We need a telepresence robot: a remote person drives it round an office, clinic or showroom, with their face on a screen. We'll build about 100 a year and sell through dealers, who carry it to demos alone and do their own repairs. So it should weigh 17 kg at most and pack into 1.2 x 0.75 x 0.5 m of car, with no tools and nothing to unplug. On the floor it should fit in 450 mm square and stay under 1.65 m tall. The picture should be at least 190 mm tall with its middle at least 1.2 m up, and the screen should nod 50 degrees up and down. The driver must see both the person and the floor ahead.

It runs indoors at 0.8 m/s for 6 hours, climbs 1:12 ramps and crosses 5 mm door strips. A 12 N nudge at 1.25 m from any side mustn't tip it. With the base held, 60 N at that same height mustn't make it give way. Anyone standing beside it must be able to stop it without bending. It should then halt within 0.4 m and stay put, ramps included. It has to take the USB speakerphone we already stock (116 mm square, 28 thick), a 5.5 x 2.1 charging plug, and our dock, whose two pads sit 36 mm apart and 64 mm up, on a nose that can reach under the robot's edge.

We're a small robot builder. We print our own plastic parts, on a bed of 350 mm square at most, and populate our own boards. There's no budget for injection moulds. Metalwork comes from local shops.

---

**A tall thing that must not fall over**

The screen has to be 1.2 m up on a footprint of 450 mm, so stability comes first. A two-wheeled balancer would have the smallest base, but it falls when somebody cuts the power, and cutting the power is what the stop button does. I take two driven wheels in front and two swivel casters behind.

I estimate 15.6 kg in all, with the centre of mass 265 mm up and 16 mm ahead of the pole. The tyres touch down 140 mm ahead of the pole, and the casters at worst 100 mm behind it. The lever is thus 124 mm to the front, 116 mm to the rear and about 130 mm to the sides, and tipping takes at least 153 N x 0.116 / 1.25 = 14 N at 1.25 m. With a single rear caster the tipping line would pass at best 75 mm from the centre of mass: 9 N, which fails the 12 N nudge.

The floor of the base is a 9.53 mm steel plate of about 4.6 kg. In aluminium it would be 3 kg lighter, and tipping would take 124 x 0.116 / 1.25 = 11.5 N. That fails too, so the plate is structure and ballast in one.

**Getting it into a car**

A one-piece pole is too long for 1.2 m. A pole that lifts off needs its leads unplugged. So the pole folds backward at 600 mm, and the leads run through the joint. At 90 degrees the folded robot would stand 807 mm high, over the limit. At 135 degrees it is about 1,015 mm long and 655 mm high, and the head hangs roughly 120 mm off the floor.

The pole is 31.75 x 2 mm aluminium tube. With the base held, 60 N at 1.25 m gives 65 N m at the socket's mouth. Over a section modulus of 1,309 mm³ that is 50 MPa, and 6061-T6 yields at 240. At the fold the same push gives 39 N m. A swing bolt sits 67 mm from the fold's pin, so a push from the front loads it with 580 N, or 29 MPa in an M6. From the side the lever is only 21 mm, and the bolt sees at worst 1.9 kN, or 92 MPa, against a yield of 240 in the softest class, 4.6. A knurled nut closes it by hand, and its recessed seat is a second catch.

Once unlatched, the upper pole asks up to 13.3 N m. Three nested disc springs press two friction linings with 3.7 kN. At a mean radius of 6.86 mm and a friction of 0.35, that holds 2 x 3,700 x 0.00686 x 0.35 = 17.8 N m, so the pole stays where it is left while the friction exceeds 0.26. The linings bear 18 MPa, so a worn pair must be tested, and enlarged if it slips. The hinge halves, the socket and the bearing blocks are milled from 6061.

**Wheels and stopping**

On a 1:12 ramp the weight pulls with 13 N, or 0.51 N m at each 160 mm wheel before rolling losses. The 60 mm brushless motors give 0.25 N m, so driving the wheels directly fails. A toothed belt from 16 to 72 teeth gives 4.5:1 and about 1.05 N m. The motor slides in slots of its plate to tension the belt. Each stainless axle runs in two 6000 bearings. A whole drive is built on the bench and lifts out by four screws.

A 50 mm caster on a 5 mm strip needs three quarters of its load as push. With half the weight on the casters that is 57 N, against 62 N from both wheels at their 2.5 N m peak. It is close enough to need a test. The tyres must also grip at 57 / 77 = 0.74, which a smooth floor may not give. If they slip, 75 mm casters are needed, which ask 44 N.

For stopping I weigh spring brakes against shorting the motor windings. Shorting needs only a relay on each driver board, which drops when power goes, whatever the software does. The price is that shorted windings slow a wheel but don't lock it.

**The head**

A 10.1-inch display on end gives a picture 217 mm tall, with its middle at 1,328 mm. A forward camera and a fisheye floor camera sit above it. A bus servo in the neck tilts the head through an aluminium fork, 60 degrees each way, and a pin stops the fork's lugs at 63.

The head's weight asks 0.37 N m. A disc spring presses a friction washer with 150 N at about 9.4 mm, which at the same friction of 0.35 holds 0.49 N m with the power off. The servo then has to overcome 0.86 N m and is rated for 1.2. The stop button sits on the back of the neck, 1,246 mm up.

**Shells without moulds**

The dome is about 342 x 381 mm, so it won't lie on the 350 mm bed in one piece. It is vacuum-formed from ABS over a single tool. The chassis tray is split across for the same reason. The pole's covers are printed in PETG: capsules, a ball and the rings between them. The neck and head shells are nylon powder prints, because they are thin and full of bosses, which need no support in powder.

The covers that must come off for packing or service are split lengthwise and held by magnets. One pair frees the fold. The pair below it lets the dome slide up the pole, clear of battery, boards and drives. The speakerphone drops into a cradle with claws at its sides and a sprung tongue above.

**Power and leads**

Driven steadily, the robot draws an estimated 35 W: 22 for the electronics, 8 for the drives and 5 for relays, servo and converters. A 12 Ah pack of 154 Wh would last only 4.4 hours, so the battery is 12.8 V, 18 Ah: 230 Wh, or 6.6 hours. It sits low behind the pole. Two sprung bronze leaves on the rear wall meet the dock's pads, about 13 mm inside the dome's rim, and the charging jack sits between them.

Four leads run up inside the pole: video, head supply, servo and stop. Their slack lies as a long helix in the lower tube, and a close-wound spring of 15 mm bore guides them across the fold. They are drawn in from the neck with the small base plugs first, since the video lead's screw-lock plug doesn't pass.

**Order of assembly**

Pole socket, drives, caster beam and boards go on the steel plate, then the lower tube, trays, casters, battery and wheels. The dome is lowered over the tube and left loose. Hinge, upper tube, covers, cradle and neck frame follow. Then the leads are drawn down and plugged in, the dome is screwed up from below, and the neck closes. Head, speakerphone and split covers come last.

**Check against the brief**

- Mass, 17 kg: 15.6 kg by estimate, not yet shown. The brakes and wider base asked for below must fit in the 1.4 kg left, so their weight has to be worked out.
- Carrying alone: not shown. The model has no handle, so a grip near the folded robot's balance point must be drawn and tried.
- Packed size: met, 1,015 x 655 x 354 mm, and still met at 1,035 x 655 x 394 with the wider base. No tools, nothing unplugged, but two cover halves travel loose.
- Footprint, 450 mm: met on the floor, 354 x 405 mm. Missed higher up: with the screen nodded fully down, the head reaches about 310 mm ahead of the pole, past the wheels' 220, and the robot is then nearly 500 mm long. May the screen overhang? That is for the buyer to say.
- Height, 1.65 m: met, 1,473 mm, and about 1,480 as the head swings.
- Picture: met, 217 mm tall, middle at 1,328 mm.
- Nod, 50 degrees: met, 60 each way.
- View of person and floor: two cameras; coverage to be tested.
- Speed: met, 0.81 m/s; the motors' rating allows 30 / 0.25 / 4.5 x 0.08 = 2.1 m/s.
- Running time: 6.6 h by estimate, driven steadily at 35 W; to be tested. Six hours allow 230 / 6 = 38 W, so the brakes asked for below must be held off with the 3 W left.
- Ramp: met by calculation, 1.05 N m a wheel against 0.51 plus rolling losses.
- Door strips, 5 mm: to be tested from rest.
- Nudge, 12 N: 14 N by estimate; to be tested on the finished weight. The margin is small, and a firm shove will still tip it. So wheels and casters must each stand 20 mm further out, lengthwise and sideways: 153 x 0.136 / 1.25 = 17 N, on 394 x 445 mm. Dome, trays, floor plate, caster beam and axles have to be redrawn for it. A firm shove tips it even then: is 17 N enough among visitors? The buyer is to be asked. The nodded length grows by 20 mm too.
- 60 N with the base held: tube and latch are well inside their strength; the whole pole is to be tested. With the power off, such a push on the screen nods the head. Is that giving way? If the buyer says so, the tilt needs a self-locking gear.
- Stop within 0.4 m: I estimate 0.26 m on the level; to be tested. Missed down a ramp, where it won't halt at all until the brakes below are in.
- Stay put after a stop: met on the level, missed on ramps. With power off it creeps down 1:12 at an estimated 0.2 m/s, so it must be parked on the level. Each motor shaft must get a spring-applied brake of about 0.2 N m, against the ramp's 0.51 / 4.5 = 0.11. It bites at full speed with 2 x 0.2 x 4.5 / 0.08 = 23 N, on top of the shorted windings, and past 153 x 0.144 / 0.265 = 83 N the robot pitches forward, so that stop is to be tested. The brake's place has still to be worked out, as only 16 mm lie free between motor and tray wall, and so has a bracket that slides with the motor.
- Stop button within reach: met, 1,246 mm up.
- Speakerphone, plug and dock: met. The cradle takes 116.6 x 28.3 mm, the jack is 5.5 x 2.1, and the leaves touch 36 mm apart and 64 mm up, under a rim at 95.

Two more points stay open. One hand has to steady the lower pole while the other folds it, and nothing is sealed against liquids, so I need to know from the buyer how clinics clean it. Folding takes 17.8 / 0.65 = 27 N at 1.25 m, which tips it backward unsteadied, and raising the pole tips it forward. At 0.4 m up the steadying hand must hold at least (27 x 1.25 - 153 x 0.116) / 0.4 = 40 N, and one person must try it both ways. If that fails, the fold needs a balancing spring and less friction.

The model that follows has neither the brakes nor the wider base yet. Both hold up its release.

design.py (build123d, millimetres) builds the pieces and their assembly, and ends with product, the parts list, where each made piece names the folder of its shop programs. Its other words: bodies: what moves as one, the first standing still; joins: how the copies of a body hold; joints: a tree, each at 0 in the pose drawn; stops: copies that meet at the end of a range; couples: gears, screws, belts and cables; rolls: how it runs on the floor; springs: their two ends; cables: drawn only; order: each copy with the way it comes from, and how far; show: about six seconds of the product at work; along: threaded on before the wire is fixed; yearly: how many are made in a year; spec: the ratings, loads, sizes and flows of such a product; drives: what moves each axis. Part 1 of 4:

FILE: design.py
"""Telepresence robot: a two-wheel base, a folding pole in capsule covers, a speakerphone and a nodding display."""
import math
from functools import cache

from build123d import *


# ---------------------------------------------------------------- Layout: the pole stands on x = y = 0, the front is -y
SIDES = (1, -1)  # copy 1 is on the robot's left, copy 2 on its right
WHEEL_D, WHEEL_W, TRACK = 160, 34, 320
AXLE_Y, AXLE_Z = -140, WHEEL_D / 2
CASTER_X, CASTER_Y, CASTER_H, CASTER_D, CASTER_TRAIL = 120, 116, 70, 50, 16
TILT_Y, TILT_Z, TILT_RANGE, TILT_STOP = -117, 1280, 60, 63
FACE_Y, HEAD_Z = -175, 1321

# ---------------------------------------------------------------- Dome and chassis tray
PLATE_T = 9.53
PLATE_TOP = CASTER_H - PLATE_T
PLATE_UNDER = PLATE_TOP - PLATE_T
DOME_WALL, RIM_Z, DOME_TOP, TAB_W, TAB_Z, DOME_HOLE_D = 2.7, PLATE_UNDER + 44, 200, 120, 85, 33
# height, half width, front, rear, fullness
DOME_ROWS = [(TAB_Z - 4, 172, -196, 186, 3.9), (RIM_Z, 171.2, -195.2, 185.2, 3.9), (110, 170.4, -194.3, 184.4, 3.87), (125, 169.2, -192.3, 183.4, 3.8),
             (142, 166, -185.5, 181.5, 3.6), (158, 159, -171.5, 177, 3.4), (173, 145, -148, 166, 3.2), (185, 124, -118, 148, 2.9),
             (194, 93, -82, 117, 2.6), (198.5, 60, -53, 74, 2.3), (DOME_TOP, 32, -32, 32, 2)]  # the skirt has draft
NOTCH_X, NOTCH_D = TRACK / 2 - WHEEL_W / 2 - 4, WHEEL_D + 8  # the tyre keeps 4 from the shell
DOME_POSTS = {"front": (108, -104, 176.5, -43), "rear": (118, 48, 183.9, 4)}  # x, y, the ceiling's height and the way it falls
POST_D, POST_PAD_D, POST_LEAN, CEILING_R = 14, 22, 20, 150
DOME_SCREWS = [(s * x, y) for x, y, *_ in DOME_POSTS.values() for s in SIDES]
FLANGE_X, TRAY_SPLIT_Y = 163, -30
TRAY_WALL, TRAY_FLOOR, TRAY_EDGE_R, TRAY_FRONT, TRAY_REAR = 2.5, 3, 8, -181, 166
POD_W, POD_DROP, POD_X = 34, 8.5, 62
WELL_D, WELL_ROOF = 90, PLATE_UNDER + 15  # room for each caster to swivel
TRAY_SCREWS = [(s * x, y) for s in SIDES for x, y in ((54, -114), (108, -48), (112, 0), (50, 92))]
JACK_Z, ROCKER_X, ROCKER_Z, CONTACT_X, CONTACT_Z = 76, -65, 84, 18, 87  # fittings of the rear wall
CONTACT_T, CONTACT_W, CONTACT_R, CONTACT_END = 0.38, 10, 2, 5
CONTACT_LEGS, CONTACT_BENDS = (10, 17, 4), (20, -50)  # straight lengths, and the bends between them
CONTACT_CREST_Z, CONTACT_STOP = CONTACT_Z - 23, 4.9  # the dock lands on ribs this high, after 1.5 of the leaf's stroke
ANTENNA_Y, ANTENNA_Z, ANTENNA_SIZE = 14, 122, (40, 16, 0.5)

# ---------------------------------------------------------------- Steel floor: it carries the base, and its weight keeps the pole upright
PLATE_HALF = [(66, -168, 5), (66, -96, 6), (88, -96, 6), (88, -164, 3), (130, -164, 6), (130, 62, 6), (103, 62, 10), (66, 99, 10), (66, 142, 6)]
PLATE_WINDOW, PLATE_WINDOW_Y = (56, 96, 8), -108  # air way under the boards
BEAM_Y, BEAM_W, RISER_L, STEM_HOLE_D = 130, 24, 112, 8.5
BEAM_HALF = [(88, 118, 10), (104, 102, 12), (134, 102, 12), (134, 127, 10), (112, 142, 20)]
BEAM_SCREWS = [(x, BEAM_Y) for x in (-45, -15, 15, 45)]
BATTERY, BATTERY_Y, BATTERY_FLOOR, BATTERY_PEG_X = (136, 72, 105), 78.5, 3, 30
STRAP_T, STRAP_R, STRAP_W, STRAP_Y, STRAP_IN, STRAP_FOOT, STRAP_SCREW_X = 1.52, 2, 24, 60, 72, 92, 84
STRAP_HOLE_D, PAD_T, PAD_SQUEEZED = 5.5, 6, 4.2

# ---------------------------------------------------------------- Wheel drive; x is measured outward from the middle
BELT_PITCH, BELT_LENGTH, BELT_W, BELT_T, BELT_X = 3, 300, 9, 1.2, 74  # HTD 3M
BIG_TEETH, SMALL_TEETH, PITCH_LINE = 72, 16, 0.38
BIG_R, SMALL_R = (n * BELT_PITCH / math.pi / 2 - PITCH_LINE for n in (BIG_TEETH, SMALL_TEETH))
CENTRES, MOTOR_RISE = 79.5, 12  # the 300 belt's centre distance, and its slope
MOTOR_U, MOTOR_V = CENTRES * math.cos(math.radians(MOTOR_RISE)), CENTRES * math.sin(math.radians(MOTOR_RISE))
MOTOR_Y, MOTOR_Z = AXLE_Y + MOTOR_U, AXLE_Z + MOTOR_V
MOTOR_D, MOTOR_L, MOTOR_PCD, MOTOR_SHAFT, MOTOR_SLIDE = 60, 30, 32, 6, 4
MOTOR_SCREWS = [(MOTOR_U + MOTOR_PCD / 2 * math.cos(a), MOTOR_V + MOTOR_PCD / 2 * math.sin(a)) for a in (math.radians(MOTOR_RISE + 90 * k) for k in range(4))]
BLOCK_X, BLOCK_L, BLOCK_W, BLOCK_H = 90, 40, 48, 37
BLOCK_FOOT = AXLE_Z - PLATE_TOP
BLOCK_BOLTS = [(u, x) for u in (-18.5, 18.5) for x in (17, 33)]  # across, and along the axle
BLOCK_FACE_SCREWS = [(u, v) for u in (-17, 17) for v in (-12, 12)]
FACE_THREAD, FACE_DRILL = 8.5, 11.5
BLOCK_FOOT_DOWELS, BLOCK_FACE_DOWELS = [(u, 25) for u in (-18.5, 18.5)], [(u, 0) for u in (-17, 17)]
DOWEL_D, DOWEL_L, DOWEL_SLIP_D, FOOT_DOWEL_IN, FACE_DOWEL_IN = 4, 10, 4.1, 5, 7
AXLE_D, BEARING_D, BEARING_W, SLEEVE_L, SHOULDER_D = 10, 26, 8, 20, 22  # bearing 6000
BEARING_SPAN = 2 * BEARING_W + SLEEVE_L
SEAT_L = BEARING_SPAN + 0.2  # the outer rings float this much between shoulder and motor plate
AXLE_IN, AXLE_OUT, COLLAR_D, COLLAR_OUT, AXLE_FLAT, PULLEY_FLAT_END = 63, 170, 14, 141, 4, 84
CLIP_GROOVE_D, CLIP_GROOVE_W, CLIP_T = 9.6, 1.1, 1  # DIN 471
WHEEL_KEY, WHEEL_KEY_L, WHEEL_KEY_X, KEYWAY_FLOOR, KEYWAY_ROOF = 3, 12, 148.5, 3.2, 6.4  # DIN 6885
WHEEL_HUB_AF, WHEEL_HUB_HEX, WHEEL_HUB_L, SPIGOT_D, WHEEL_WASHER_T = 19.05, 26, 29.5, 16, 1.5  # the hub stands 0.5 proud of the axle
MOTOR_PLATE_T = 3.04
MOTOR_PLATE = [(-26, -18, 3), (102, -18, 10), (102, 40, 16), (-26, 40, 6)]
GUARD_X, GUARD_WALL, GUARD_POSTS, ENCODER_HOLE = 60, 2.5, [(47, 10), (78, -10)], 16.5
GUARD_PILOTS, ENCODER_PILOT_V, ENCODER_PILOT_D = [(-20, 34), (40, -3)], 7, 2.2  # pegs that centre the encoder on the axle
RIM_R, TONGUE_R, TONGUE_W, TREAD_R, SPOKES = 66, 63.5, 10, 13, 8

# ---------------------------------------------------------------- Boards; sockets are placed in each board's own coordinates
BOARD_T, STANDOFF, TALL_STANDOFF = 1.6, 8, 35
BOARD_Z = PLATE_TOP + STANDOFF
STACK_Y, STACK_HOLES = -114, [(x, y) for x in (-40, 40) for y in (-38, 38)]
COMPUTER_Z = BOARD_Z + BOARD_T + TALL_STANDOFF
POWER_BOARD = (-53, -50, 53, 72)
DRIVER_X, DRIVER_Y, DRIVER_BOARD = 85, 9, (-44, -39, 44, 30)
DRIVER_HOLES = [(x, y) for x in (-39.5, 39.5) for y in (-34.5, 25.5)]
ENCODER_BOARD = (-10, -21, 20, 21)
HUB_BOARD, HUB_Z, HUB_HOLES = (-36, -31, 36, 31), -105, [(x, y) for x in (-31.5, 31.5) for y in (-14, 26)]
SCALER_BOARD, SCALER_Z, SCALER_HOLES = (-35, -28, 35, 28), 50, [(x, y) for x in (-31, 31) for y in (-24, 24)]
POWER_SOCKETS = {"head": (-45, 66), "servo": (-32, 66), "switch": (-19, 67), "battery": (15, 65), "stop": (27, 66), "jack": (36.5, 66), "dock": (46, 66), "computer": (47, 14),
                 "left drive": (45, 48), "right drive": (-45, 48), "left bus": (32, 47), "right bus": (-30, 47)}
DRIVER_SOCKETS = {"supply": (-28, -23), "motor": (24, -27.5), "hall": (39.5, 3), "encoder": (26, 26), "bus": (-26, 26)}
HUB_SOCKETS = {"forward camera": (-13, 27), "touch": (0, 27), "floor camera": (13, 27), "computer": (32, 12), "speaker": (-32, -3),
               "supply": (30.5, -3), "display": (23, 25.5)}
SCALER_SOCKETS = {"video": 21, "usb": 8, "supply": -8}  # along its lower edge
SINK_Y, SINK_TOP, FAN_W, FAN_T, FAN_HOLE, VIDEO_X, FAN_HEADER = -10, 21, 40, 10, 16, -24, (-38, -10)  # on the computer
FAN_SCREWS = [(u * FAN_HOLE, SINK_Y + v * FAN_HOLE) for u in SIDES for v in SIDES]
ENCODER_SOCKET = (16, 0)
HEAD_BOARD_Y = 18.5  # depth of the boards' backs behind the face

# ---------------------------------------------------------------- Pole, socket and fold
TUBE_D, TUBE_WALL, TUBE_SEAT_D, CABLE_BORE = 31.75, 2, 31.85, 24
LOWER_TUBE_L, UPPER_TUBE_L = 500, 615
CLOCK_Z, CLOCK_HOLE_D = 25, 4.1  # a screw's tip enters each end of each tube here: it sets the head square to the wheels
CLAMP_X0, CLAMP_X1, CLAMP_Y, CLAMP_SCREW_X, SLIT_W = -21, 29, 22, 22.5, 5  # the section of all three clamps
SOCKET_H, SOCKET_FLOOR, SOCKET_FOOT, SOCKET_FOOT_T, SOCKET_WINDOW_D, SOCKET_WINDOW_Z = 104, 24, 39, 10, 17, 13
SOCKET_BOLTS = [(x, y) for x in (-13, 21) for y in (-32.5, 32.5)]
SOCKET_SCREWS_Z, SOCKET_SLIT_Z = (70, 94), 36
INSIDE_R = 5  # inside corners of the milled side views
SOCKET_SIDE = [(-SOCKET_FOOT, 0), (SOCKET_FOOT, 0), (SOCKET_FOOT, SOCKET_FOOT_T), (CLAMP_Y, SOCKET_FOOT_T, INSIDE_R), (CLAMP_Y, SOCKET_H),
               (-CLAMP_Y, SOCKET_H), (-CLAMP_Y, SOCKET_FOOT_T, INSIDE_R), (-SOCKET_FOOT, SOCKET_FOOT_T)]
HINGE_H, HINGE_FLOOR, HINGE_SCREWS_Z = 58, 16, (36, 51)  # measured from the faces that meet
LOWER_TUBE_Z = PLATE_TOP + SOCKET_FLOOR
FOLD_Z = LOWER_TUBE_Z + LOWER_TUBE_L + HINGE_FLOOR
POLE_TOP = FOLD_Z + HINGE_FLOOR + UPPER_TUBE_L
FOLD_Y, FOLD_RANGE, KNUCKLE_R, PIN_D, BUSH_D = 32, 135, 9, 8, 10
TONGUE_X, LINING_D, LINING_T, BUSH_L, PRESSER_T, PRESSER_DOWEL_Z = 10, 18, 1.5, 8, 3.04, -13  # the tongue's half width, and the fold's friction pack
FORK_X, CHEEK_X = TONGUE_X + LINING_T, (15, 23)  # the fixed friction face, and the cheek behind the pressure plate
FOLD_SPRING, FOLD_SPRINGS = (8.2, 18, 1, 1.2), 3  # disc spring: bore, outside, thickness, fitted height; 1.5 high free, the nested pack presses 3.7 kN
GUIDE_BORE, GUIDE_WIRE, GUIDE_FLARE_D, GUIDE_REACH = 15, 0.8, 31, 120  # the spring that leads the cables across the fold
LATCH_Y, LATCH_Z, LATCH_NOSE, LATCH_SLOT_W, LATCH_SLOT_END, LATCH_SLOT_FLOOR = -35, -10, -45, 8, -27, -17.5
LATCH_BOLT_L, LATCH_BOLT_THREAD = 35, 18  # DIN 444 B M6: its thread runs on below the nut's seat
LATCH_PIN_D, PRESS = 6, 0.02  # a pin's or a bush's hole is this much tight
LOWER_LUG_T, UPPER_LUG_T, NUT_RECESS_D, NUT_RECESS, LATCH_RANGE, NUT_TURNS = 22, 12, 12.8, 1.5, 113, 5
LUG_PLAN = [(CLAMP_X0, -CLAMP_Y), (-12, LATCH_NOSE), (12, LATCH_NOSE), (CLAMP_X1, -CLAMP_Y)]

# ---------------------------------------------------------------- Covers
COVER_D, COVER_END_R, COVER_WALL, LONG_L, SHORT_L, BALL_D, BALL_H = 110, 29, 2, 300, 200, 114, 100
RING_D, RING_T = 62, 6
HUB_D, MOUTH_D, POLE_HOLE_D, LONG_HUB, SHORT_HUB, RIB_T, KEY_W = 50, 50.6, 32.3, 12, 4, 1.8, 2.4
RING_1_Z = DOME_TOP + LONG_L
SHORT_Z = RING_1_Z + RING_T
BALL_Z = SHORT_Z + SHORT_L + RING_T + BALL_H / 2
UPPER_COVER_Z = BALL_Z + BALL_H / 2 + RING_T
NECK_Z = UPPER_COVER_Z + LONG_L + RING_T
FOOT_RIB_L, COVER_PLAY, MAGNET_X, SHORT_MAGNETS, LOWER_MAGNETS = 34, 0.3, 49, (40, SHORT_L - 40), (40, LONG_L / 2, LONG_L - 40)

# ---------------------------------------------------------------- Speakerphone and its cradle
SPEAKER_W, SPEAKER_R, SPEAKER_T, SPEAKER_Z, SPEAKER_BACK, PLUG_X = 116, 38, 28, 1043, -59, -14
CRADLE_W, CRADLE_LOW, CRADLE_HIGH, CLAW_LOW, CLAW_HIGH, CLAW_T, CLAW_LIP = 106, -79, 89, -33, 6, 3.5, 9  # heights from the speaker's middle
BAND_SCREWS_Z, BAND_SCREW_Y = (-24, -3), 63

# ---------------------------------------------------------------- Neck and tilt joint
NECK_WALL, NOSE_R, NOSE_X = 2, 28, 31
# a point (y, z) on the elbow's back, one on its throat, half width, fullness
NECK_ROWS = [((31, NECK_Z), (-31, NECK_Z), 31, 2), ((44, 1137), (-30, 1137), 35, 2.3), ((54, 1163), (-29, 1160), 38, 2.6),
             ((57, 1205), (-28, 1190), 38, 2.9), ((58, 1250), (-28, 1213), 38, 3), ((47, 1287), (-32, 1228), 37, 3),
             ((10, 1299), (-41, 1237), 35, 3.1), ((-45, 1303), (-60, 1244), 32, 3.4), ((-85, 1305), (-88, 1251), 29.5, 3.8),
             ((TILT_Y, TILT_Z + 25.5), (TILT_Y, TILT_Z - 25.5), 28.5, 4)]
NECK_SCREWS = [(33, 1152), (45, 1212), (20, 1277), (-56, 1277)]
NECK_OUTLET, OUTLET_X, OUTLET_D, OUTLET_BORE, TIE_X = (0, 1256), 39, 16, 9, 23  # a USB-C plug passes the holes
STOP_Y, STOP_Z, STOP_SEAT_D, STOP_PANEL, STOP_BUTTON_D, STOP_NUT = 59, 1246, 28, 3, 16, (19, 3)  # the stop button on the neck's back
FRAME_X, FRAME_WALL, FRAME_SLEEVE_D, FRAME_LOW, FRAME_SCREW_Y, FRAME_SCREWS_Z, FRAME_CLOCK_X = 18, 4, 42, 1172, 27, (1182, 1208), -24
SERVO, SERVO_AXIS, SERVO_X, HORN_X, HORN_PCD = (34, 46.5, 28.5), 11.25, -14, 22.5, 16  # X-series bus servo
SERVO_SCREWS = [(y, z) for y in (-8, 32) for z in (-11, 11)]
IDLER_X, IDLER_D, IDLER_BORE, IDLER_W, STOP_PIN_R, STOP_PIN_D = -22, 16, 5, 5, 20, 6  # bearing 625
IDLER_BOSS_X, DRAG_D, DRAG_PLATE_T, DRAG_WASHER_BORE, DRAG_WASHER_T = -24, 22, 1.52, 15, 1  # the head's friction brake
TILT_SPRING = (8.2, 16, 0.4, 0.55)  # disc spring DIN 2093 C 16: 0.9 high free, it presses 150 N
STOP_BOSS_D, STOP_PIN_L, STOP_PIN_PRESS = 12, 22, 0.03
FORK_T, FORK_R, FORK_IN, FORK_H, FORK_END_R, FORK_LUG = 2.28, 2.5, 32.5, 52, 14, 22
TILT_HUB_D, TILT_HUB_PCD, MOUNT_SQUARE, MOUNT_HOLE_D = 24, 17, 40, 3.8
SHROUD_X, SHROUD_SCREWS = 39.5, [(44.5, z) for z in (-13, 13)]

# ---------------------------------------------------------------- Head; y is measured back from the face, z from the head's middle
HEAD_W, HEAD_H, HEAD_SHOULDER, HEAD_CORNER, HEAD_T, BEZEL_T, HEAD_WALL, HEAD_BACK_R = 168, 304, 133, 22, 25, 9, 2, 15.5
SCREEN_W, SCREEN_H, SCREEN_Z = 135.4, 216.6, 7
PANEL_W, PANEL_H, PANEL_T, GLASS_T, GASKET_T, GASKET_SQUEEZED = 143, 228.6, 4.5, 2.3, 3, 2
LENS_X, LENS_Z, LENS_D, MIC_HOLE = 30, 134, 10, 4
LIGHT_W, LIGHT_H, LIGHT_Z, LIGHT_L = 6, 16, -132, 12
CAMERA_HOLE_X, MOUNT_PAD_T, MOUNT_PAD_H = 11.5, 4, 56
HEAD_SCREWS = [(s * 76.3, z) for s in SIDES for z in (-104, 4, 112)]
INLET_X, INLET_Z, INLET_OUT, INLET_D, INLET_BORE, BUSH_GRIP, BUSH_LIP = -50, -86, 10, 9, 4, 6.5, 1.6  # the speakerphone's lead
PORT_Z, PORT_OUT, PORT_WALL, PORT_W, PORT_NUT_T, PLUG_L = -88, 12, 2.5, 20, 3, 28  # the pod where the head is unplugged
PORTS = {"Video": (48, 12, 14), "Supply": (66, 8, 10)}  # x, thread, nut across its flats
HEAD_BACK = FACE_Y + HEAD_T - TILT_Y  # the head's back, seen from the tilt axis
MOUNT_Z = TILT_Z - HEAD_Z
MOUNT_SCREWS = [(x * MOUNT_SQUARE / 2, z * MOUNT_SQUARE / 2) for x in SIDES for z in SIDES]

# ---------------------------------------------------------------- Standard sizes
PITCH = {2: 0.4, 2.5: 0.45, 3: 0.5, 4: 0.7, 5: 0.8, 6: 1, 8: 1.25}
CLEAR = {2: 2.4, 2.2: 2.6, 2.5: 2.9, 3: 3.4, 4: 4.5, 5: 5.5, 6: 6.6, 8: 9}
INSERT_L = {2.5: 4, 3: 5, 4: 6}
WASHER_T, WAVE_T = 0.8, 0.5  # a plain M4 washer; a wave washer, pressed flat
PILOT = 1.7  # for the 2.2 tapping screws
X, Y, Z = Vector(1, 0, 0), Vector(0, 1, 0), Vector(0, 0, 1)
UPRIGHT = (Align.CENTER, Align.CENTER, Align.MIN)
CUT = Mode.SUBTRACT
INLET_WAY = (Y - Z).normalized()


# ================================================================ Features
def peg(places, way, d, length, mode=Mode.ADD):
    """Cylinders that start at the places and run along way."""
    with Locations(*[Plane(place, z_dir=way).location for place in places]):
        Cylinder(d / 2, length, align=UPRIGHT, mode=mode)


def hole(places, way, d, depth):
    peg(places, way, d, depth, CUT)


def lead_in(places, way, d, size=0.5):
    """A chamfer at the mouth of holes of diameter d."""
    with Locations(*[Plane(place, z_dir=way).location for place in places]):
        Cone(d / 2 + size, d / 2, size, align=UPRIGHT, mode=CUT)


def tapped(places, way, d, depth, drilled):
    hole(places, way, d, depth)
    hole(places, way, d - PITCH[d], drilled)


def insert_holes(places, way, d):
    hole(places, way, d + 1, INSERT_L[d] + 2)


def slab(x0, x1, y0, y1, z0, z1, mode=Mode.ADD):
    with Locations(((x0 + x1) / 2, (y0 + y1) / 2, (z0 + z1) / 2)):
        Box(abs(x1 - x0), abs(y1 - y0), abs(z1 - z0), mode=mode)


def outline(corners, plane=Plane.XY):
    """A polygon; a corner with a third number is rounded to that radius."""
    with BuildSketch(plane) as sketch:
        Polygon(*[corner[:2] for corner in corners], align=None)
        for corner in corners:
            if len(corner) > 2:
                fillet(sketch.vertices().sort_by_distance((*corner[:2], 0))[0], corner[2])
    return sketch.sketch


def oblong(u0, v0, u1, v1, r):
    return [(u0, v0, r), (u1, v0, r), (u1, v1, r), (u0, v1, r)]


def both_halves(half):
    return half + [(-corner[0], *corner[1:]) for corner in reversed(half)]


def along_x(corners, x0, x1, mode=Mode.ADD):
    extrude(outline(corners, Plane.YZ.offset(x0)), x1 - x0, dir=X, mode=mode)


def along_y(corners, y0, y1, mode=Mode.ADD):
    extrude(outline(corners, Plane.XZ.offset(-y0)), y1 - y0, dir=Y, mode=mode)


def along_z(corners, z0, z1, mode=Mode.ADD):
    extrude(outline(corners, Plane.XY.offset(z0)), z1 - z0, dir=Z, mode=mode)


def turned(profile, mode=Mode.ADD):
    """A profile of (radius, z) corners, revolved about z."""
    revolve(outline(profile, Plane.XZ), Axis.Z, mode=mode)


def hexagon(across, z0, z1, mode=Mode.ADD):
    along_z([polar(across / math.sqrt(3), 60 * k) for k in range(6)], z0, z1, mode)


def polar(r, angle):
    return r * math.cos(math.radians(angle)), r * math.sin(math.radians(angle))


def circle_of(pcd, start=0):
    return [polar(pcd / 2, start + 90 * k) for k in range(4)]


def at_z(points, z):
    return [(x, y, z) for x, y in points]


def at_y(points, y):
    return [(x, y, z) for x, z in points]


def at_x(points, x):
    return [(x, y, z) for y, z in points]


def oval(centre, across, along, fullness, arcs=1, count=40, inset=0):
    """A closed curve between an ellipse (fullness 2) and a rectangle, on two half axes."""
    def on_curve(k):
        u, v = polar(1, 360 * k / count)
        return centre + (across * u + along * v) * (abs(u) ** fullness + abs(v) ** fullness) ** (-1 / fullness)

    def point(k):
        return on_curve(k) + across.cross(along).cross(on_curve(k + 0.01) - on_curve(k - 0.01)).normalized() * inset

    if arcs == 1:
        return Wire([Edge.make_spline([point(k) for k in range(count)], periodic=True, parameters=list(range(count + 1)))])
    n, way = count // arcs, lambda k: (point(k + 0.01) - point(k - 0.01)) * 50
    return Wire([Edge.make_spline([point(k + i) for i in range(n + 1)], [way(k), way(k + n)], parameters=list(range(n + 1)), scale=False)
                 for k in range(n // 2, count, n)])


# ================================================================ Base shells
def dome_section(z, half, front, rear, fullness, inset=0):
    return oval(Vector(0, (front + rear) / 2, z), X * half, Y * (rear - front) / 2, fullness, inset=inset)


@cache
def dome_body(wall=0):
    """The dome's skin, or the room that lies one wall inside it."""
    sections = []
    for k, (z, half, front, rear, fullness) in enumerate(DOME_ROWS):
        below, above = DOME_ROWS[max(k - 1, 0)], DOME_ROWS[min(k + 1, len(DOME_ROWS) - 1)]
        lean = math.atan2(below[1] - above[1], above[0] - below[0])
        drop = wall * math.sin(lean) if k else bool(wall)
        sections.append(dome_section(z - drop, half, front, rear, fullness, wall * math.cos(lean)))
    return Solid.make_loft(sections)


def wheel_notches():
    for s in SIDES:
        hole([(s * NOTCH_X, AXLE_Y, AXLE_Z)], X * s, NOTCH_D, 60)


def make_dome():
    with BuildPart() as dome:
        add(dome_body())
        add(dome_body(DOME_WALL), mode=CUT)
        wheel_notches()
        slab(-200, 200, -210, 200, 70, TAB_Z, CUT)
        slab(-200, 200, AXLE_Y, 200, 70, RIM_Z, CUT)
        for s in SIDES:
            slab(s * TAB_W / 2, s * 200, -210, AXLE_Y, 70, RIM_Z, CUT)
        hole([(0, 0, DOME_TOP - 10)], Z, DOME_HOLE_D, 20)
    return dome.part


def dome_post(end):
    """Stands on the steel floor, and is glued under the dome's ceiling, which falls toward x."""
    top, lean = DOME_POSTS[end][2] - PLATE_TOP, Vector(math.sin(math.radians(POST_LEAN)), 0, math.cos(math.radians(POST_LEAN)))
    with BuildPart() as post:
        turned([(0, 0), (POST_D / 2, 0), (POST_D / 2, top - 22), (POST_PAD_D / 2, top - 10), (POST_PAD_D / 2, top + 6), (0, top + 6)])
        with Locations(Plane(Z * top - lean * CEILING_R, x_dir=-lean, z_dir=Y)):
            Sphere(CEILING_R, mode=Mode.INTERSECT)
        insert_holes([(0, 0, 0)], Z, 4)
    return post.part


def make_front_dome_post():
    return dome_post("front")


def make_rear_dome_post():
    return dome_post("rear")


def tray_plan(inset):
    return both_halves([(94, TRAY_FRONT + inset, 60 - inset), (NOTCH_X - inset, -168 + inset, 10 - inset), (NOTCH_X - inset, TRAY_REAR - inset, 55 - inset)])


def tub(inset, floor, top):
    """The tray's outside, or its room: a tub with a pod under each drive and a well over each caster."""
    w, sole = POD_W / 2 - inset / 2, floor - POD_DROP
    with BuildPart() as pods:
        for s in SIDES:
            along_x([(AXLE_Y - w, sole), (AXLE_Y + w, sole), (AXLE_Y + w + 18, sole + 18), (AXLE_Y - w - 18, sole + 18)], *sorted((s * (POD_X + inset), s * 160)))
        along_z(tray_plan(inset), 0, top, Mode.INTERSECT)
    with BuildPart() as body:
        along_z(tray_plan(inset), floor, top)
        fillet(body.edges().group_by(Axis.Z)[0], TRAY_EDGE_R - inset)
        add(pods.part)
        r = WELL_D / 2 + inset
        for s in SIDES:
            along_z([(s * (CASTER_X - r), CASTER_Y - r, r), (s * 200, CASTER_Y - r), (s * 200, 200), (s * (CASTER_X - r), 200)], 0, WELL_ROOF + inset, CUT)
    return body.part


@cache
def chassis_tray():
    inside = TRAY_REAR - TRAY_WALL
    with BuildPart() as tray:
        extrude(Face(dome_section(*DOME_ROWS[1], inset=DOME_WALL + 1)), TRAY_FLOOR, dir=-Z)
        slab(-FLANGE_X, FLANGE_X, -200, 200, 80, 100, Mode.INTERSECT)  # warm air leaves by the gap to the skirt
        wheel_notches()
        add(tub(0, PLATE_UNDER - TRAY_FLOOR, RIM_Z))
        add(tub(TRAY_WALL, PLATE_UNDER, RIM_Z + 1), mode=CUT)
        for s in SIDES:
            wall = sorted((s * (NOTCH_X - TRAY_WALL), s * NOTCH_X))
            along_x(oblong(ANTENNA_Y - 24, RIM_Z - 6, ANTENNA_Y + 24, ANTENNA_Z + 11, 4), *wall)  # antenna mast
            along_x([(AXLE_Y - 10, RIM_Z + 1), (AXLE_Y - 10, AXLE_Z - 10, 9), (AXLE_Y + 10, AXLE_Z - 10, 9), (AXLE_Y + 10, RIM_Z + 1)], wall[0] - 1, wall[1] + 1, CUT)
            for side in SIDES:  # ribs beside each dock contact
                x = s * CONTACT_X + side * (CONTACT_W / 2 + 1.3)
                along_x([(TRAY_REAR + out, z) for out, z in ((0, CONTACT_Z + 5), (1.5, CONTACT_Z + 5), (1.5, CONTACT_Z - 6), (CONTACT_STOP, CONTACT_CREST_Z + 4),
                                                             (CONTACT_STOP, CONTACT_CREST_Z - 2), (0, CONTACT_CREST_Z - 7))], x - 1, x + 1)
        with BuildSketch(Plane.YZ):  # vents
            with Locations((10, 74)), GridLocations(9, 0, 9, 1):
                SlotOverall(22, 3.5, rotation=90)
        extrude(amount=NOTCH_X + 1, both=True, mode=CUT)
        with BuildSketch(Plane.XY.offset(PLATE_UNDER)):  # air inlet under the boards
            with Locations((0, PLATE_WINDOW_Y)), GridLocations(0, 9, 1, 9):
                SlotOverall(44, 3.5)
        extrude(amount=-TRAY_FLOOR, mode=CUT)
        hole([(s * CASTER_X, CASTER_Y, WELL_ROOF) for s in SIDES], Z, 30, TRAY_WALL)
        hole(at_z(TRAY_SCREWS + DOME_SCREWS, PLATE_UNDER), -Z, 5, TRAY_FLOOR)
        slab(ROCKER_X - 9.6, ROCKER_X + 9.6, inside, TRAY_REAR, ROCKER_Z - 6.5, ROCKER_Z + 6.5, CUT)  # rocker switch, 19.2 x 13; its tabs lie above the caster beam
        hole([(0, inside, JACK_Z)], Y, 8.3, TRAY_WALL)
        hole([(s * CONTACT_X, inside, CONTACT_Z) for s in SIDES], Y, CLEAR[3], TRAY_WALL)
    return tray.part


def tray_half(way):
    """The tray is parted to fit the printer's bed."""
    with BuildPart() as half:
        add(chassis_tray())
        slab(-200, 200, TRAY_SPLIT_Y + way * 0.2, -way * 250, 0, 150, CUT)
    return half.part


def make_front_tray():
    return tray_half(-1)


def make_rear_tray():
    return tray_half(1)


def make_dock_contact():
    """A leaf that runs along x from its screw, and bows out along z."""
    corners, place, heading = [(-CONTACT_END, 0)], Vector(-CONTACT_END, 0), 0
    tangents = [(CONTACT_R + CONTACT_T / 2) * math.tan(math.radians(abs(bend) / 2)) for bend in (0, *CONTACT_BENDS, 0)]
    for k, leg in enumerate(CONTACT_LEGS):
        place += Vector(*polar(tangents[k] + leg + tangents[k + 1], heading))
        corners.append((place.X, place.Y))
        heading += (*CONTACT_BENDS, 0)[k]
    with BuildPart() as leaf:
        with BuildLine(Plane.XZ) as middle:
            FilletPolyline(*[(u, v + CONTACT_T / 2) for u, v in corners], radius=CONTACT_R + CONTACT_T / 2)
        with BuildSketch(Plane((-CONTACT_END, 0, CONTACT_T / 2), x_dir=Y, z_dir=X)):
            Rectangle(CONTACT_W, CONTACT_T)
        sweep(path=middle.line)
        hole([(0, 0, 0)], Z, CLEAR[3], CONTACT_T)
    return leaf.part


# ================================================================ Steel floor and battery
BLOCK_BOLT_PLACES = [(s * (BLOCK_X + x), AXLE_Y + u) for s in SIDES for u, x in BLOCK_BOLTS]
BLOCK_DOWEL_PLACES = [(s * (BLOCK_X + x), AXLE_Y + u) for s in SIDES for u, x in BLOCK_FOOT_DOWELS]
STACK_PLACES = [(x, STACK_Y + y) for x, y in STACK_HOLES]
DRIVER_PLACES = [(s * DRIVER_X + x, DRIVER_Y + y) for s in SIDES for x, y in DRIVER_HOLES]
STRAP_SCREWS = [(s * STRAP_SCREW_X, STRAP_Y) for s in SIDES]
BATTERY_PEGS = [(s * BATTERY_PEG_X, BATTERY_Y) for s in SIDES]
PLATE_TAPS = {3: STACK_PLACES + DRIVER_PLACES, 4: TRAY_SCREWS + STRAP_SCREWS, 5: BLOCK_BOLT_PLACES + BEAM_SCREWS, 6: SOCKET_BOLTS}
PLATE_HOLES = {DOWEL_SLIP_D: BLOCK_DOWEL_PLACES, CLEAR[4]: DOME_SCREWS}
BATTERY_TOP = BATTERY_FLOOR + BATTERY[2]
STRAP_H = BATTERY_TOP + PAD_SQUEEZED


def make_floor_plate():
    w, l, r = PLATE_WINDOW
    with BuildPart() as plate:
        along_z(both_halves(PLATE_HALF), 0, PLATE_T)
        along_z(oblong(-w / 2, PLATE_WINDOW_Y - l / 2, w / 2, PLATE_WINDOW_Y + l / 2, r), 0, PLATE_T, CUT)
        hole(at_z(BATTERY_PEGS, 0), Z, 12, PLATE_T)
        for d, places in (PLATE_TAPS | PLATE_HOLES).items():
            hole(at_z(places, 0), Z, d, PLATE_T)
    return plate.part


def make_beam_riser():
    with BuildPart() as riser:
        along_z(oblong(-RISER_L / 2, BEAM_Y - BEAM_W / 2, RISER_L / 2, BEAM_Y + BEAM_W / 2, 5), 0, PLATE_T)
        hole(at_z(BEAM_SCREWS, 0), Z, CLEAR[5], PLATE_T)
    return riser.part


def make_caster_beam():
    with BuildPart() as beam:
        along_z(both_halves(BEAM_HALF), 0, PLATE_T)
        hole(at_z(BEAM_SCREWS, 0), Z, CLEAR[5], PLATE_T)
        hole([(s * CASTER_X, CASTER_Y, 0) for s in SIDES], Z, STEM_HOLE_D, PLATE_T)
    return beam.part


def make_battery_tray():
    x, y = BATTERY[0] / 2 + 0.5, BATTERY[1] / 2 + 0.5
    with BuildPart() as tray:
        along_z(oblong(-x - 2, -y - 2, x + 2, y + 2, 7), 0, 24)
        along_z(oblong(-x, -y, x, y, 5), BATTERY_FLOOR, 24, CUT)
        chamfer(tray.faces().sort_by(Axis.Z)[-1].inner_wires()[0].edges(), 0.8)
        peg([(s * BATTERY_PEG_X, 0, 0) for s in SIDES], -Z, 11.2, 5)
        chamfer(tray.edges().group_by(Axis.Z)[0], 1)
    return tray.part


def make_battery_strap():
    inner, outer, leg = STRAP_R, STRAP_R + STRAP_T, STRAP_IN + STRAP_T
    over = [(STRAP_FOOT, STRAP_T), (leg, STRAP_T, inner), (leg, STRAP_H + STRAP_T, outer)]
    under = [(-STRAP_FOOT, 0), (-STRAP_IN, 0, outer), (-STRAP_IN, STRAP_H, inner)]
    with BuildPart() as strap:
        along_y(both_halves(over) + both_halves(under), -STRAP_W / 2, STRAP_W / 2)
        hole([(s * STRAP_SCREW_X, 0, 0) for s in SIDES], Z, STRAP_HOLE_D, STRAP_T)
    return strap.part


def make_battery_pad():
    with BuildPart() as pad:
        along_z(oblong(-55, -STRAP_W / 2, 55, STRAP_W / 2, 2), 0, PAD_T)
    return pad.part


# ================================================================ Wheel drive; z points outward along the axle, x upward
def make_bearing_block():
    with BuildPart() as block:
        slab(-BLOCK_FOOT, BLOCK_H - BLOCK_FOOT, -BLOCK_W / 2, BLOCK_W / 2, 0, BLOCK_L)
        hole([(0, 0, 0)], Z, SHOULDER_D, BLOCK_L)
        hole([(0, 0, 0)], Z, BEARING_D, SEAT_L)
        lead_in([(0, 0, 0)], Z, BEARING_D)
        tapped([(v, u, 0) for u, v in BLOCK_FACE_SCREWS], Z, 4, FACE_THREAD, FACE_DRILL)
        hole([(-BLOCK_FOOT, u, x) for u, x in BLOCK_BOLTS], X, CLEAR[5], BLOCK_H)
        hole([(-BLOCK_FOOT, u, x) for u, x in BLOCK_FOOT_DOWELS], X, DOWEL_D - PRESS, FOOT_DOWEL_IN + 1)
        hole([(v, u, 0) for u, v in BLOCK_FACE_DOWELS], Z, DOWEL_D - PRESS, FACE_DOWEL_IN + 1)
    return block.part


SLEEVE_BORE = AXLE_D + 0.1


def make_bearing_sleeve():
    """Parts the two inner rings."""
    r = COLLAR_D / 2
    with BuildPart() as sleeve:
        turned([(SLEEVE_BORE / 2, 0), (r - 0.4, 0), (r, 0.4), (r, SLEEVE_L - 0.4), (r - 0.4, SLEEVE_L), (SLEEVE_BORE / 2, SLEEVE_L)])
    return sleeve.part


COLLAR_IN, CLIP_X, AXLE_SLIP_D, MAGNET_D, MAGNET_T = BLOCK_X + BEARING_SPAN, BLOCK_X - 0.1, AXLE_D - 0.03, 6, 2.5
JOURNAL_D = AXLE_D + 0.005  # k5
END_THREAD, END_DRILL = 12, 14


def key_bar(mode=Mode.ADD):
    """The wheel's key where it lies in the axle."""
    with BuildSketch(Plane((KEYWAY_FLOOR, 0, WHEEL_KEY_X), x_dir=Z, z_dir=X)) as plan:
        SlotOverall(WHEEL_KEY_L, WHEEL_KEY)
    extrude(plan.sketch, WHEEL_KEY, mode=mode)


def make_axle():
    """z is the distance from the robot's middle. Austenitic steel leaves the encoder magnet's field alone."""
    r, slip, collar = JOURNAL_D / 2, AXLE_SLIP_D / 2, COLLAR_D / 2
    with BuildPart() as axle:
        turned([(0, AXLE_IN), (slip - 0.5, AXLE_IN), (slip, AXLE_IN + 0.5), (slip, CLIP_X - CLIP_GROOVE_W), (CLIP_GROOVE_D / 2, CLIP_X - CLIP_GROOVE_W),
                (CLIP_GROOVE_D / 2, CLIP_X), (r, CLIP_X), (r, COLLAR_IN, 0.2), (collar, COLLAR_IN), (collar, COLLAR_OUT), (slip, COLLAR_OUT, 0.2),
                (slip, AXLE_OUT - 0.5), (slip - 0.5, AXLE_OUT), (0, AXLE_OUT)])
        slab(AXLE_FLAT, collar, -r, r, AXLE_IN, PULLEY_FLAT_END, CUT)
        key_bar(CUT)
        hole([(0, 0, AXLE_IN)], Z, MAGNET_D + 0.1, MAGNET_T)
        tapped([(0, 0, AXLE_OUT)], -Z, 5, END_THREAD, END_DRILL)
    return axle.part


def make_motor_plate():
    """x runs back from the axle, y upward."""
    with BuildPart() as plate:
        along_z(MOTOR_PLATE, 0, MOTOR_PLATE_T)
        with BuildSketch():
            Circle(SHOULDER_D / 2)
            with Locations(*BLOCK_FACE_SCREWS):
                Circle(CLEAR[4] / 2)
            with Locations((MOTOR_U, MOTOR_V)):
                SlotCenterToCenter(MOTOR_SLIDE, 10, rotation=MOTOR_RISE)
            with Locations(*MOTOR_SCREWS):  # the motor slides along these to tension the belt
                SlotCenterToCenter(MOTOR_SLIDE, CLEAR[3], rotation=MOTOR_RISE)
            with Locations(*GUARD_POSTS):
                Circle(3 / 2)
            with Locations(*BLOCK_FACE_DOWELS, *GUARD_PILOTS):
                Circle(DOWEL_SLIP_D / 2)
        extrude(amount=MOTOR_PLATE_T, mode=CUT)
    return plate.part


def belt_guard(s):
    """x as in the robot; y and z from the axle."""
    span = lambda a, b: sorted((s * a, s * b))
    low, wall, plate = 1 - BLOCK_FOOT, GUARD_X + GUARD_WALL, BLOCK_X - MOTOR_PLATE_T
    with BuildPart() as guard:
        along_x([(-28, low), (100, low), (100, 37, 12), (8, 43, 30), (-12, 43, 16), (-28, 33, 6)], *span(GUARD_X, plate - 0.5))
        along_x([(-29, low - 1), (98, low - 1), (98, 35.1, 10), (8, 41, 28), (-11.5, 41, 14), (-29, 30)], *span(wall, plate), CUT)
        peg(at_x(GUARD_POSTS, s * wall), X * s, 8, plate - wall)
        hole(at_x(GUARD_POSTS, s * GUARD_X), X * s, CLEAR[3], 30)
        peg(at_x(GUARD_PILOTS, s * wall), X * s, 6, plate - wall)
        peg(at_x(GUARD_PILOTS, s * plate), X * s, DOWEL_SLIP_D - 0.15, 2.5)
        along_x(oblong(-11, -8, 11, 30, 2), *span(GUARD_X, wall), CUT)  # the encoder looks through here
        bosses = [(s * GUARD_X, u * ENCODER_HOLE, 0) for u in SIDES]
        peg(bosses, X * s, 6.5, 8)
        hole(bosses, X * s, PILOT, 6.5)
        peg([(s * GUARD_X, u * ENCODER_HOLE, ENCODER_PILOT_V) for u in SIDES], X * -s, ENCODER_PILOT_D - 0.1, BOARD_T + 0.5)
    return guard.part


def make_belt_guard_left():
    return belt_guard(1)


def make_belt_guard_right():
    with BuildPart() as guard:
        add(mirror(belt_guard(1), Plane.YZ, mode=Mode.PRIVATE))
    return guard.part


def make_wheel_hub():
    """Keyed to the axle and clamped against its collar; the wheel is glued on the hexagon."""
    r = SPIGOT_D / 2
    with BuildPart() as hub:
        hexagon(WHEEL_HUB_AF, 0, WHEEL_HUB_HEX)
        turned([(0, WHEEL_HUB_HEX), (r, WHEEL_HUB_HEX), (r, WHEEL_HUB_L - 0.4), (r - 0.4, WHEEL_HUB_L), (0, WHEEL_HUB_L)])
        hole([(0, 0, 0)], Z, AXLE_D, WHEEL_HUB_L)
        lead_in([(0, 0, 0)], Z, AXLE_D, 0.4)
        slab(0, KEYWAY_ROOF, -WHEEL_KEY / 2, WHEEL_KEY / 2, 0, WHEEL_HUB_L, CUT)
    return hub.part


def make_wheel():
    hub_in, groove = COLLAR_OUT - TRACK / 2, TONGUE_W / 2
    lip = hub_in + WHEEL_HUB_L - 0.1  # the washer overlaps this face
    with BuildPart() as wheel:
        turned([(0, hub_in), (15, hub_in), (15, 11.5, 2), (60, 9.5, 2), (60, -15), (RIM_R - 1, -15), (RIM_R, -14), (RIM_R, -groove), (TONGUE_R, -groove),
                (TONGUE_R, groove), (RIM_R, groove), (RIM_R, 14), (RIM_R - 1, 15), (60, 15), (56, 12.5), (14, 15.5), (11, 15.5), (11, lip), (0, lip)])
        with Locations((0, 0, -0.5)), PolarLocations(36.5, SPOKES, 180 / SPOKES):
            Box(49, 3, 25)
        hexagon(WHEEL_HUB_AF + 0.3, hub_in, hub_in + WHEEL_HUB_HEX, CUT)
        hole([(0, 0, hub_in)], Z, SPIGOT_D + 0.4, WHEEL_HUB_L)
    return wheel.part


def make_tyre():
    r, w, tongue = WHEEL_D / 2, WHEEL_W / 2, TONGUE_W / 2 - 0.1
    with BuildPart() as tyre:
        turned([(RIM_R, -w), (r, -w, TREAD_R), (r, w, TREAD_R), (RIM_R, w), (RIM_R, tongue), (TONGUE_R + 0.1, tongue), (TONGUE_R + 0.1, -tongue), (RIM_R, -tongue)])
    return tyre.part


# ================================================================ Pole socket, tubes and fold
def slit_clamp(mouth, way, depth, slit_end, screws, clock):
    """A tube seat that starts at height mouth, its slit, the screws across the slit, and the one that clocks the tube."""
    hole([(0, 0, mouth)], Z * way, TUBE_SEAT_D, depth)
    lead_in([(0, 0, mouth)], Z * way, TUBE_SEAT_D, 0.8)
    along_x(oblong(-SLIT_W / 2, slit_end, SLIT_W / 2, mouth - way * 5, SLIT_W / 2 - 0.05), CABLE_BORE / 2 + 2, CLAMP_X1, CUT)
    places = [(CLAMP_SCREW_X, CLAMP_Y, z) for z in screws]
    hole(places, -Y, CLEAR[5], CLAMP_Y)
    tapped(places, -Y, 5, CLAMP_Y + 17, 2 * CLAMP_Y)
    hole([(CLAMP_X0, 0, clock)], X, 4, -CLAMP_X0)


def make_pole_socket():
    with BuildPart() as socket:
        along_x(SOCKET_SIDE, CLAMP_X0, CLAMP_X1)
        hole([(0, 0, 0)], Z, CABLE_BORE, SOCKET_H)
        slit_clamp(SOCKET_H, -1, SOCKET_H - SOCKET_FLOOR, SOCKET_SLIT_Z, SOCKET_SCREWS_Z, SOCKET_FLOOR + CLOCK_Z)
        hole([(CLAMP_X0, 0, SOCKET_WINDOW_Z)], X, SOCKET_WINDOW_D, -CLAMP_X0 - 4)
        hole(at_z(SOCKET_BOLTS, 0), Z, CLEAR[6], SOCKET_FOOT_T)
    return socket.part


def tube(length):
    with BuildPart() as pole:
        with BuildSketch():
            Circle(TUBE_D / 2)
            Circle(TUBE_D / 2 - TUBE_WALL, mode=CUT)
        extrude(amount=length)
        hole([(0, 0, z) for z in (CLOCK_Z, length - CLOCK_Z)], -X, CLOCK_HOLE_D, TUBE_D)
    return pole.part


def make_lower_tube():
    return tube(LOWER_TUBE_L)


def make_upper_tube():
    return tube(UPPER_TUBE_L)


def heel(reach):
    """A point of the face on which the upper half lies when the pole is folded."""
    (y, z), (dy, dz) = polar(FOLD_Y - CLAMP_Y, 180 - FOLD_RANGE), polar(reach, 90 - FOLD_RANGE)
    return FOLD_Y + y + dy, z + dz


def knuckle_corner(first, second):
    """Where two flats on the knuckle meet that face toward these angles."""
    y, z = polar(KNUCKLE_R / math.cos(math.radians(second - first) / 2), (first + second) / 2)
    return FOLD_Y + y, z


KNUCKLE_Y, KNUCKLE_BLEND = FOLD_Y - KNUCKLE_R, KNUCKLE_R - 0.5
HINGE_SEATS = {-1: HINGE_H - HINGE_FLOOR, 1: HINGE_H - HINGE_FLOOR + GUIDE_WIRE}  # the upper tube stands on the cable guide's end coil
# Side views from the knuckle's front round to the latch lug's nose; the faces that meet close them.
LOWER_SIDE = [(KNUCKLE_Y, 0), knuckle_corner(180, 135), (*knuckle_corner(135, 59), KNUCKLE_BLEND), heel(3), (*heel(10), 1), (heel(10)[0], -8, 6), (CLAMP_Y, -30, INSIDE_R),
              (CLAMP_Y, -HINGE_H), (-CLAMP_Y, -HINGE_H), (-CLAMP_Y, -LOWER_LUG_T, INSIDE_R), (LATCH_NOSE, -LOWER_LUG_T), (LATCH_NOSE, 0)]
UPPER_SIDE = [(KNUCKLE_Y, 0), knuckle_corner(180, 225), (*knuckle_corner(225, 290), KNUCKLE_BLEND), (*knuckle_corner(290, 360), KNUCKLE_BLEND), (FOLD_Y + KNUCKLE_R, 6, 10),
              (CLAMP_Y, 30, INSIDE_R), (CLAMP_Y, HINGE_H), (-CLAMP_Y, HINGE_H), (-CLAMP_Y, UPPER_LUG_T, INSIDE_R), (LATCH_NOSE, UPPER_LUG_T), (LATCH_NOSE, 0)]


def hinge_half(side_view, way):
    """way: +1 for the half above the fold."""
    along_x(side_view, CLAMP_X0, CLAMP_X1)
    along_z(LUG_PLAN + [(CLAMP_X1, 60), (CLAMP_X0, 60)], -HINGE_H, HINGE_H, Mode.INTERSECT)
    hole([(0, 0, 0)], Z * way, CABLE_BORE, HINGE_H)
    lead_in([(0, 0, 0)], Z * way, CABLE_BORE, 2)
    slit_clamp(way * HINGE_H, -way, HINGE_SEATS[way], way * (HINGE_FLOOR + 2), [way * z for z in HINGE_SCREWS_Z], way * (HINGE_FLOOR + CLOCK_Z))


def latch_slot(z0, z1):
    along_z(oblong(-LATCH_SLOT_W / 2, LATCH_NOSE - 6, LATCH_SLOT_W / 2, LATCH_SLOT_END + LATCH_SLOT_W / 2, LATCH_SLOT_W / 2 - 0.02), z0, z1, CUT)


def make_hinge_lower():
    with BuildPart() as half:
        hinge_half(LOWER_SIDE, -1)
        for x0, x1 in ((-FORK_X, CHEEK_X[0]), (CHEEK_X[1], CLAMP_X1)):
            slab(x0, x1, CLAMP_Y, 60, -HINGE_H, 20, CUT)
        latch_slot(LATCH_SLOT_FLOOR, 0)
        hole([(CLAMP_X0, FOLD_Y, 0)], X, PIN_D, 50)
        hole([(0, FOLD_Y, 0)], X, PIN_HEAD_D, CLAMP_X1)
        hole([(0, FOLD_Y, PRESSER_DOWEL_Z)], X, DOWEL_D - PRESS, CLAMP_X1)
        hole([(CLAMP_X0, LATCH_Y, LATCH_Z)], X, LATCH_PIN_D - PRESS, 50)
    return half.part

def make_hinge_upper():
    with BuildPart() as half:
        hinge_half(UPPER_SIDE, 1)
        for x0, x1 in ((CLAMP_X0, -TONGUE_X), (TONGUE_X, CLAMP_X1)):
            slab(x0, x1, CLAMP_Y, 60, -20, HINGE_H, CUT)
        latch_slot(0, UPPER_LUG_T + 6)
        hole([(0, LATCH_Y, UPPER_LUG_T - NUT_RECESS)], Z, NUT_RECESS_D, 4)  # the nut's seat: the latch's second catch
        hole([(CLAMP_X0, FOLD_Y, 0)], X, BUSH_D, 50)
    return half.part


PIN_HEAD_D, PIN_HEAD_L, PIN_FLATS, PIN_FLATS_L, PIN_PLAY, PIN_SHANK, PIN_L = 12, 16, 10, 6, 0.04, 34, 49.5
PIN_SHOULDER_X = FORK_X + PRESSER_T


def make_hinge_pin():
    """Its shoulder runs in one cheek and draws the pressure plate against the tongue; z runs from there to the M8 end."""
    r, crest, head = (PIN_D - PIN_PLAY) / 2, PIN_D / 2, (PIN_HEAD_D - PIN_PLAY) / 2
    with BuildPart() as pin:
        turned([(0, -PIN_HEAD_L), (head, -PIN_HEAD_L), (head, -0.4), (head - 0.4, 0), (r, 0), (r, PIN_SHANK - 1), (crest, PIN_SHANK),
                (crest, PIN_L - 0.8), (crest - 0.8, PIN_L), (0, PIN_L)])
        for s in SIDES:
            slab(s * PIN_FLATS / 2, s * head, -head, head, -PIN_HEAD_L, PIN_FLATS_L - PIN_HEAD_L, CUT)
    return pin.part


def make_pressure_plate():
    """Slides on the hinge pin; a dowel in its tail keeps it from turning."""
    with BuildPart() as plate:
        with BuildSketch():
            Circle(LINING_D / 2)
            with Locations((0, PRESSER_DOWEL_Z / 2)):
                SlotCenterToCenter(-PRESSER_DOWEL_Z, 10, rotation=90)
            Circle((PIN_D + 0.1) / 2, mode=CUT)
            with Locations((0, PRESSER_DOWEL_Z)):
                Circle(DOWEL_SLIP_D / 2, mode=CUT)
        extrude(amount=PRESSER_T)
    return plate.part


# ================================================================ Covers
def capsule_side(z0, z1, inset=0):
    r, corner = COVER_D / 2 - inset, COVER_END_R - inset
    return [(0, z0 + inset), (r, z0 + inset, corner), (r, z1 - inset, corner), (0, z1 - inset)]


def pole_ribs(end, length, reach, slope=0):
    """Leaves four ribs standing in a cover's room: they ride on the pole and key into the rings."""
    r = POLE_HOLE_D / 2
    side_view = outline([(r, end), (reach, end), (reach, end + length - slope * (reach - r)), (r, end + length)], Plane.XZ)
    for k in range(4):
        extrude(Rot(0, 0, 45 + 90 * k) * side_view, RIB_T / 2, both=True, mode=CUT)


def steep_roof(top):
    """Thickens a capsule's upper end, so that it prints without support."""
    turned([(MOUTH_D / 2 - 1, top - COVER_WALL), (COVER_D / 2, top - 25), (COVER_D / 2, top)], CUT)


def make_long_capsule():
    with BuildPart() as room:
        turned(capsule_side(0, LONG_L, COVER_WALL))
        steep_roof(LONG_L)
        peg([(0, 0, -1)], Z, MOUTH_D, LONG_L + 2)
        pole_ribs(0, FOOT_RIB_L, COVER_D / 2)
        pole_ribs(LONG_L - 0.5, -14, COVER_D / 2, 1)
    with BuildPart() as capsule:
        turned(capsule_side(0, LONG_L))
        add(room.part, mode=CUT)
    return capsule.part


def capsule_half(length, magnets, on_dome):
    """The rear half; the front one is the same piece, turned about the pole. The magnets at +x show north, those at -x south."""
    foot, top = 0 if on_dome else COVER_PLAY, length - COVER_PLAY
    pads = [(s * MAGNET_X, z) for s in SIDES for z in magnets]
    with BuildPart() as room:
        turned(capsule_side(foot, top, COVER_WALL))
        steep_roof(top)
        peg([(0, 0, -1)], Z, MOUTH_D, length + 2)
        if on_dome:
            pole_ribs(0, FOOT_RIB_L, COVER_D / 2)
            along_x([(22, length), (27, length), (27, top - 4), (22, top - 1)], -RIB_T / 2, RIB_T / 2, CUT)  # keys into the ring
        for x, z in pads:
            along_y([(x * 0.9, z - 6), (x * 1.2, z - 24), (x * 1.2, z + 14), (x * 0.9, z + 14)], -6, 6, CUT)
    with BuildPart() as half:
        turned(capsule_side(foot, top))
        add(room.part, mode=CUT)
        split(bisect_by=Plane.XZ, keep=Keep.BOTTOM)
        hole(at_y(pads, 0), Y, 6.2, 3)
        peg([(MAGNET_X, 0, z + 9) for z in magnets], -Y, 3, 3)
        hole([(-MAGNET_X, 0, z + 9) for z in magnets], Y, 3.5, 4)
    return half.part


def make_short_capsule_half():
    """Comes off to free the fold."""
    return capsule_half(SHORT_L, SHORT_MAGNETS, False)


def make_lower_capsule_half():
    """Comes off so that the dome slides up the pole, clear of battery, fuse, boards and drives."""
    return capsule_half(LONG_L, LOWER_MAGNETS, True)


def make_ball():
    with BuildPart() as room:
        Sphere(BALL_D / 2 - COVER_WALL)
        Cylinder(BALL_D, BALL_H - 2 * COVER_WALL, mode=Mode.INTERSECT)
        Cylinder(MOUTH_D / 2, BALL_D)
        for s in SIDES:
            pole_ribs(s * (BALL_H / 2 - 0.5), -s * 17.5, BALL_D / 2)
    with BuildPart() as ball:
        Sphere(BALL_D / 2)
        Cylinder(BALL_D, BALL_H, mode=Mode.INTERSECT)
        add(room.part, mode=CUT)
    return ball.part


RING_SCREW_Z = RING_T + LONG_HUB / 2


def key_slots(z0, z1):
    """Four slots in a hub, for the ribs of a cover."""
    with Locations((0, 0, z0)), PolarLocations(HUB_D / 2 - 5, 4, 45):
        Box(14, KEY_W, z1 - z0, align=UPRIGHT, mode=CUT)


def make_cover_ring():
    hub, bore, top = HUB_D / 2, POLE_HOLE_D / 2, RING_T + LONG_HUB
    with BuildPart() as ring:
        turned([(bore + 0.8, -SHORT_HUB), (hub - 0.8, -SHORT_HUB), (hub, 0.8 - SHORT_HUB), (hub, 0), (RING_D / 2, 0, 1), (RING_D / 2, RING_T, 1), (hub, RING_T),
                (hub, top - 0.8), (hub - 0.8, top), (bore + 0.8, top), (bore, top - 0.8), (bore, 0.8 - SHORT_HUB)])
        key_slots(-SHORT_HUB, 0)
        key_slots(RING_T, top)
        hole([(0, hub, RING_SCREW_Z)], -Y, 5, 6.5)
        hole([(0, hub, RING_SCREW_Z)], -Y, 4.3, hub)
    return ring.part
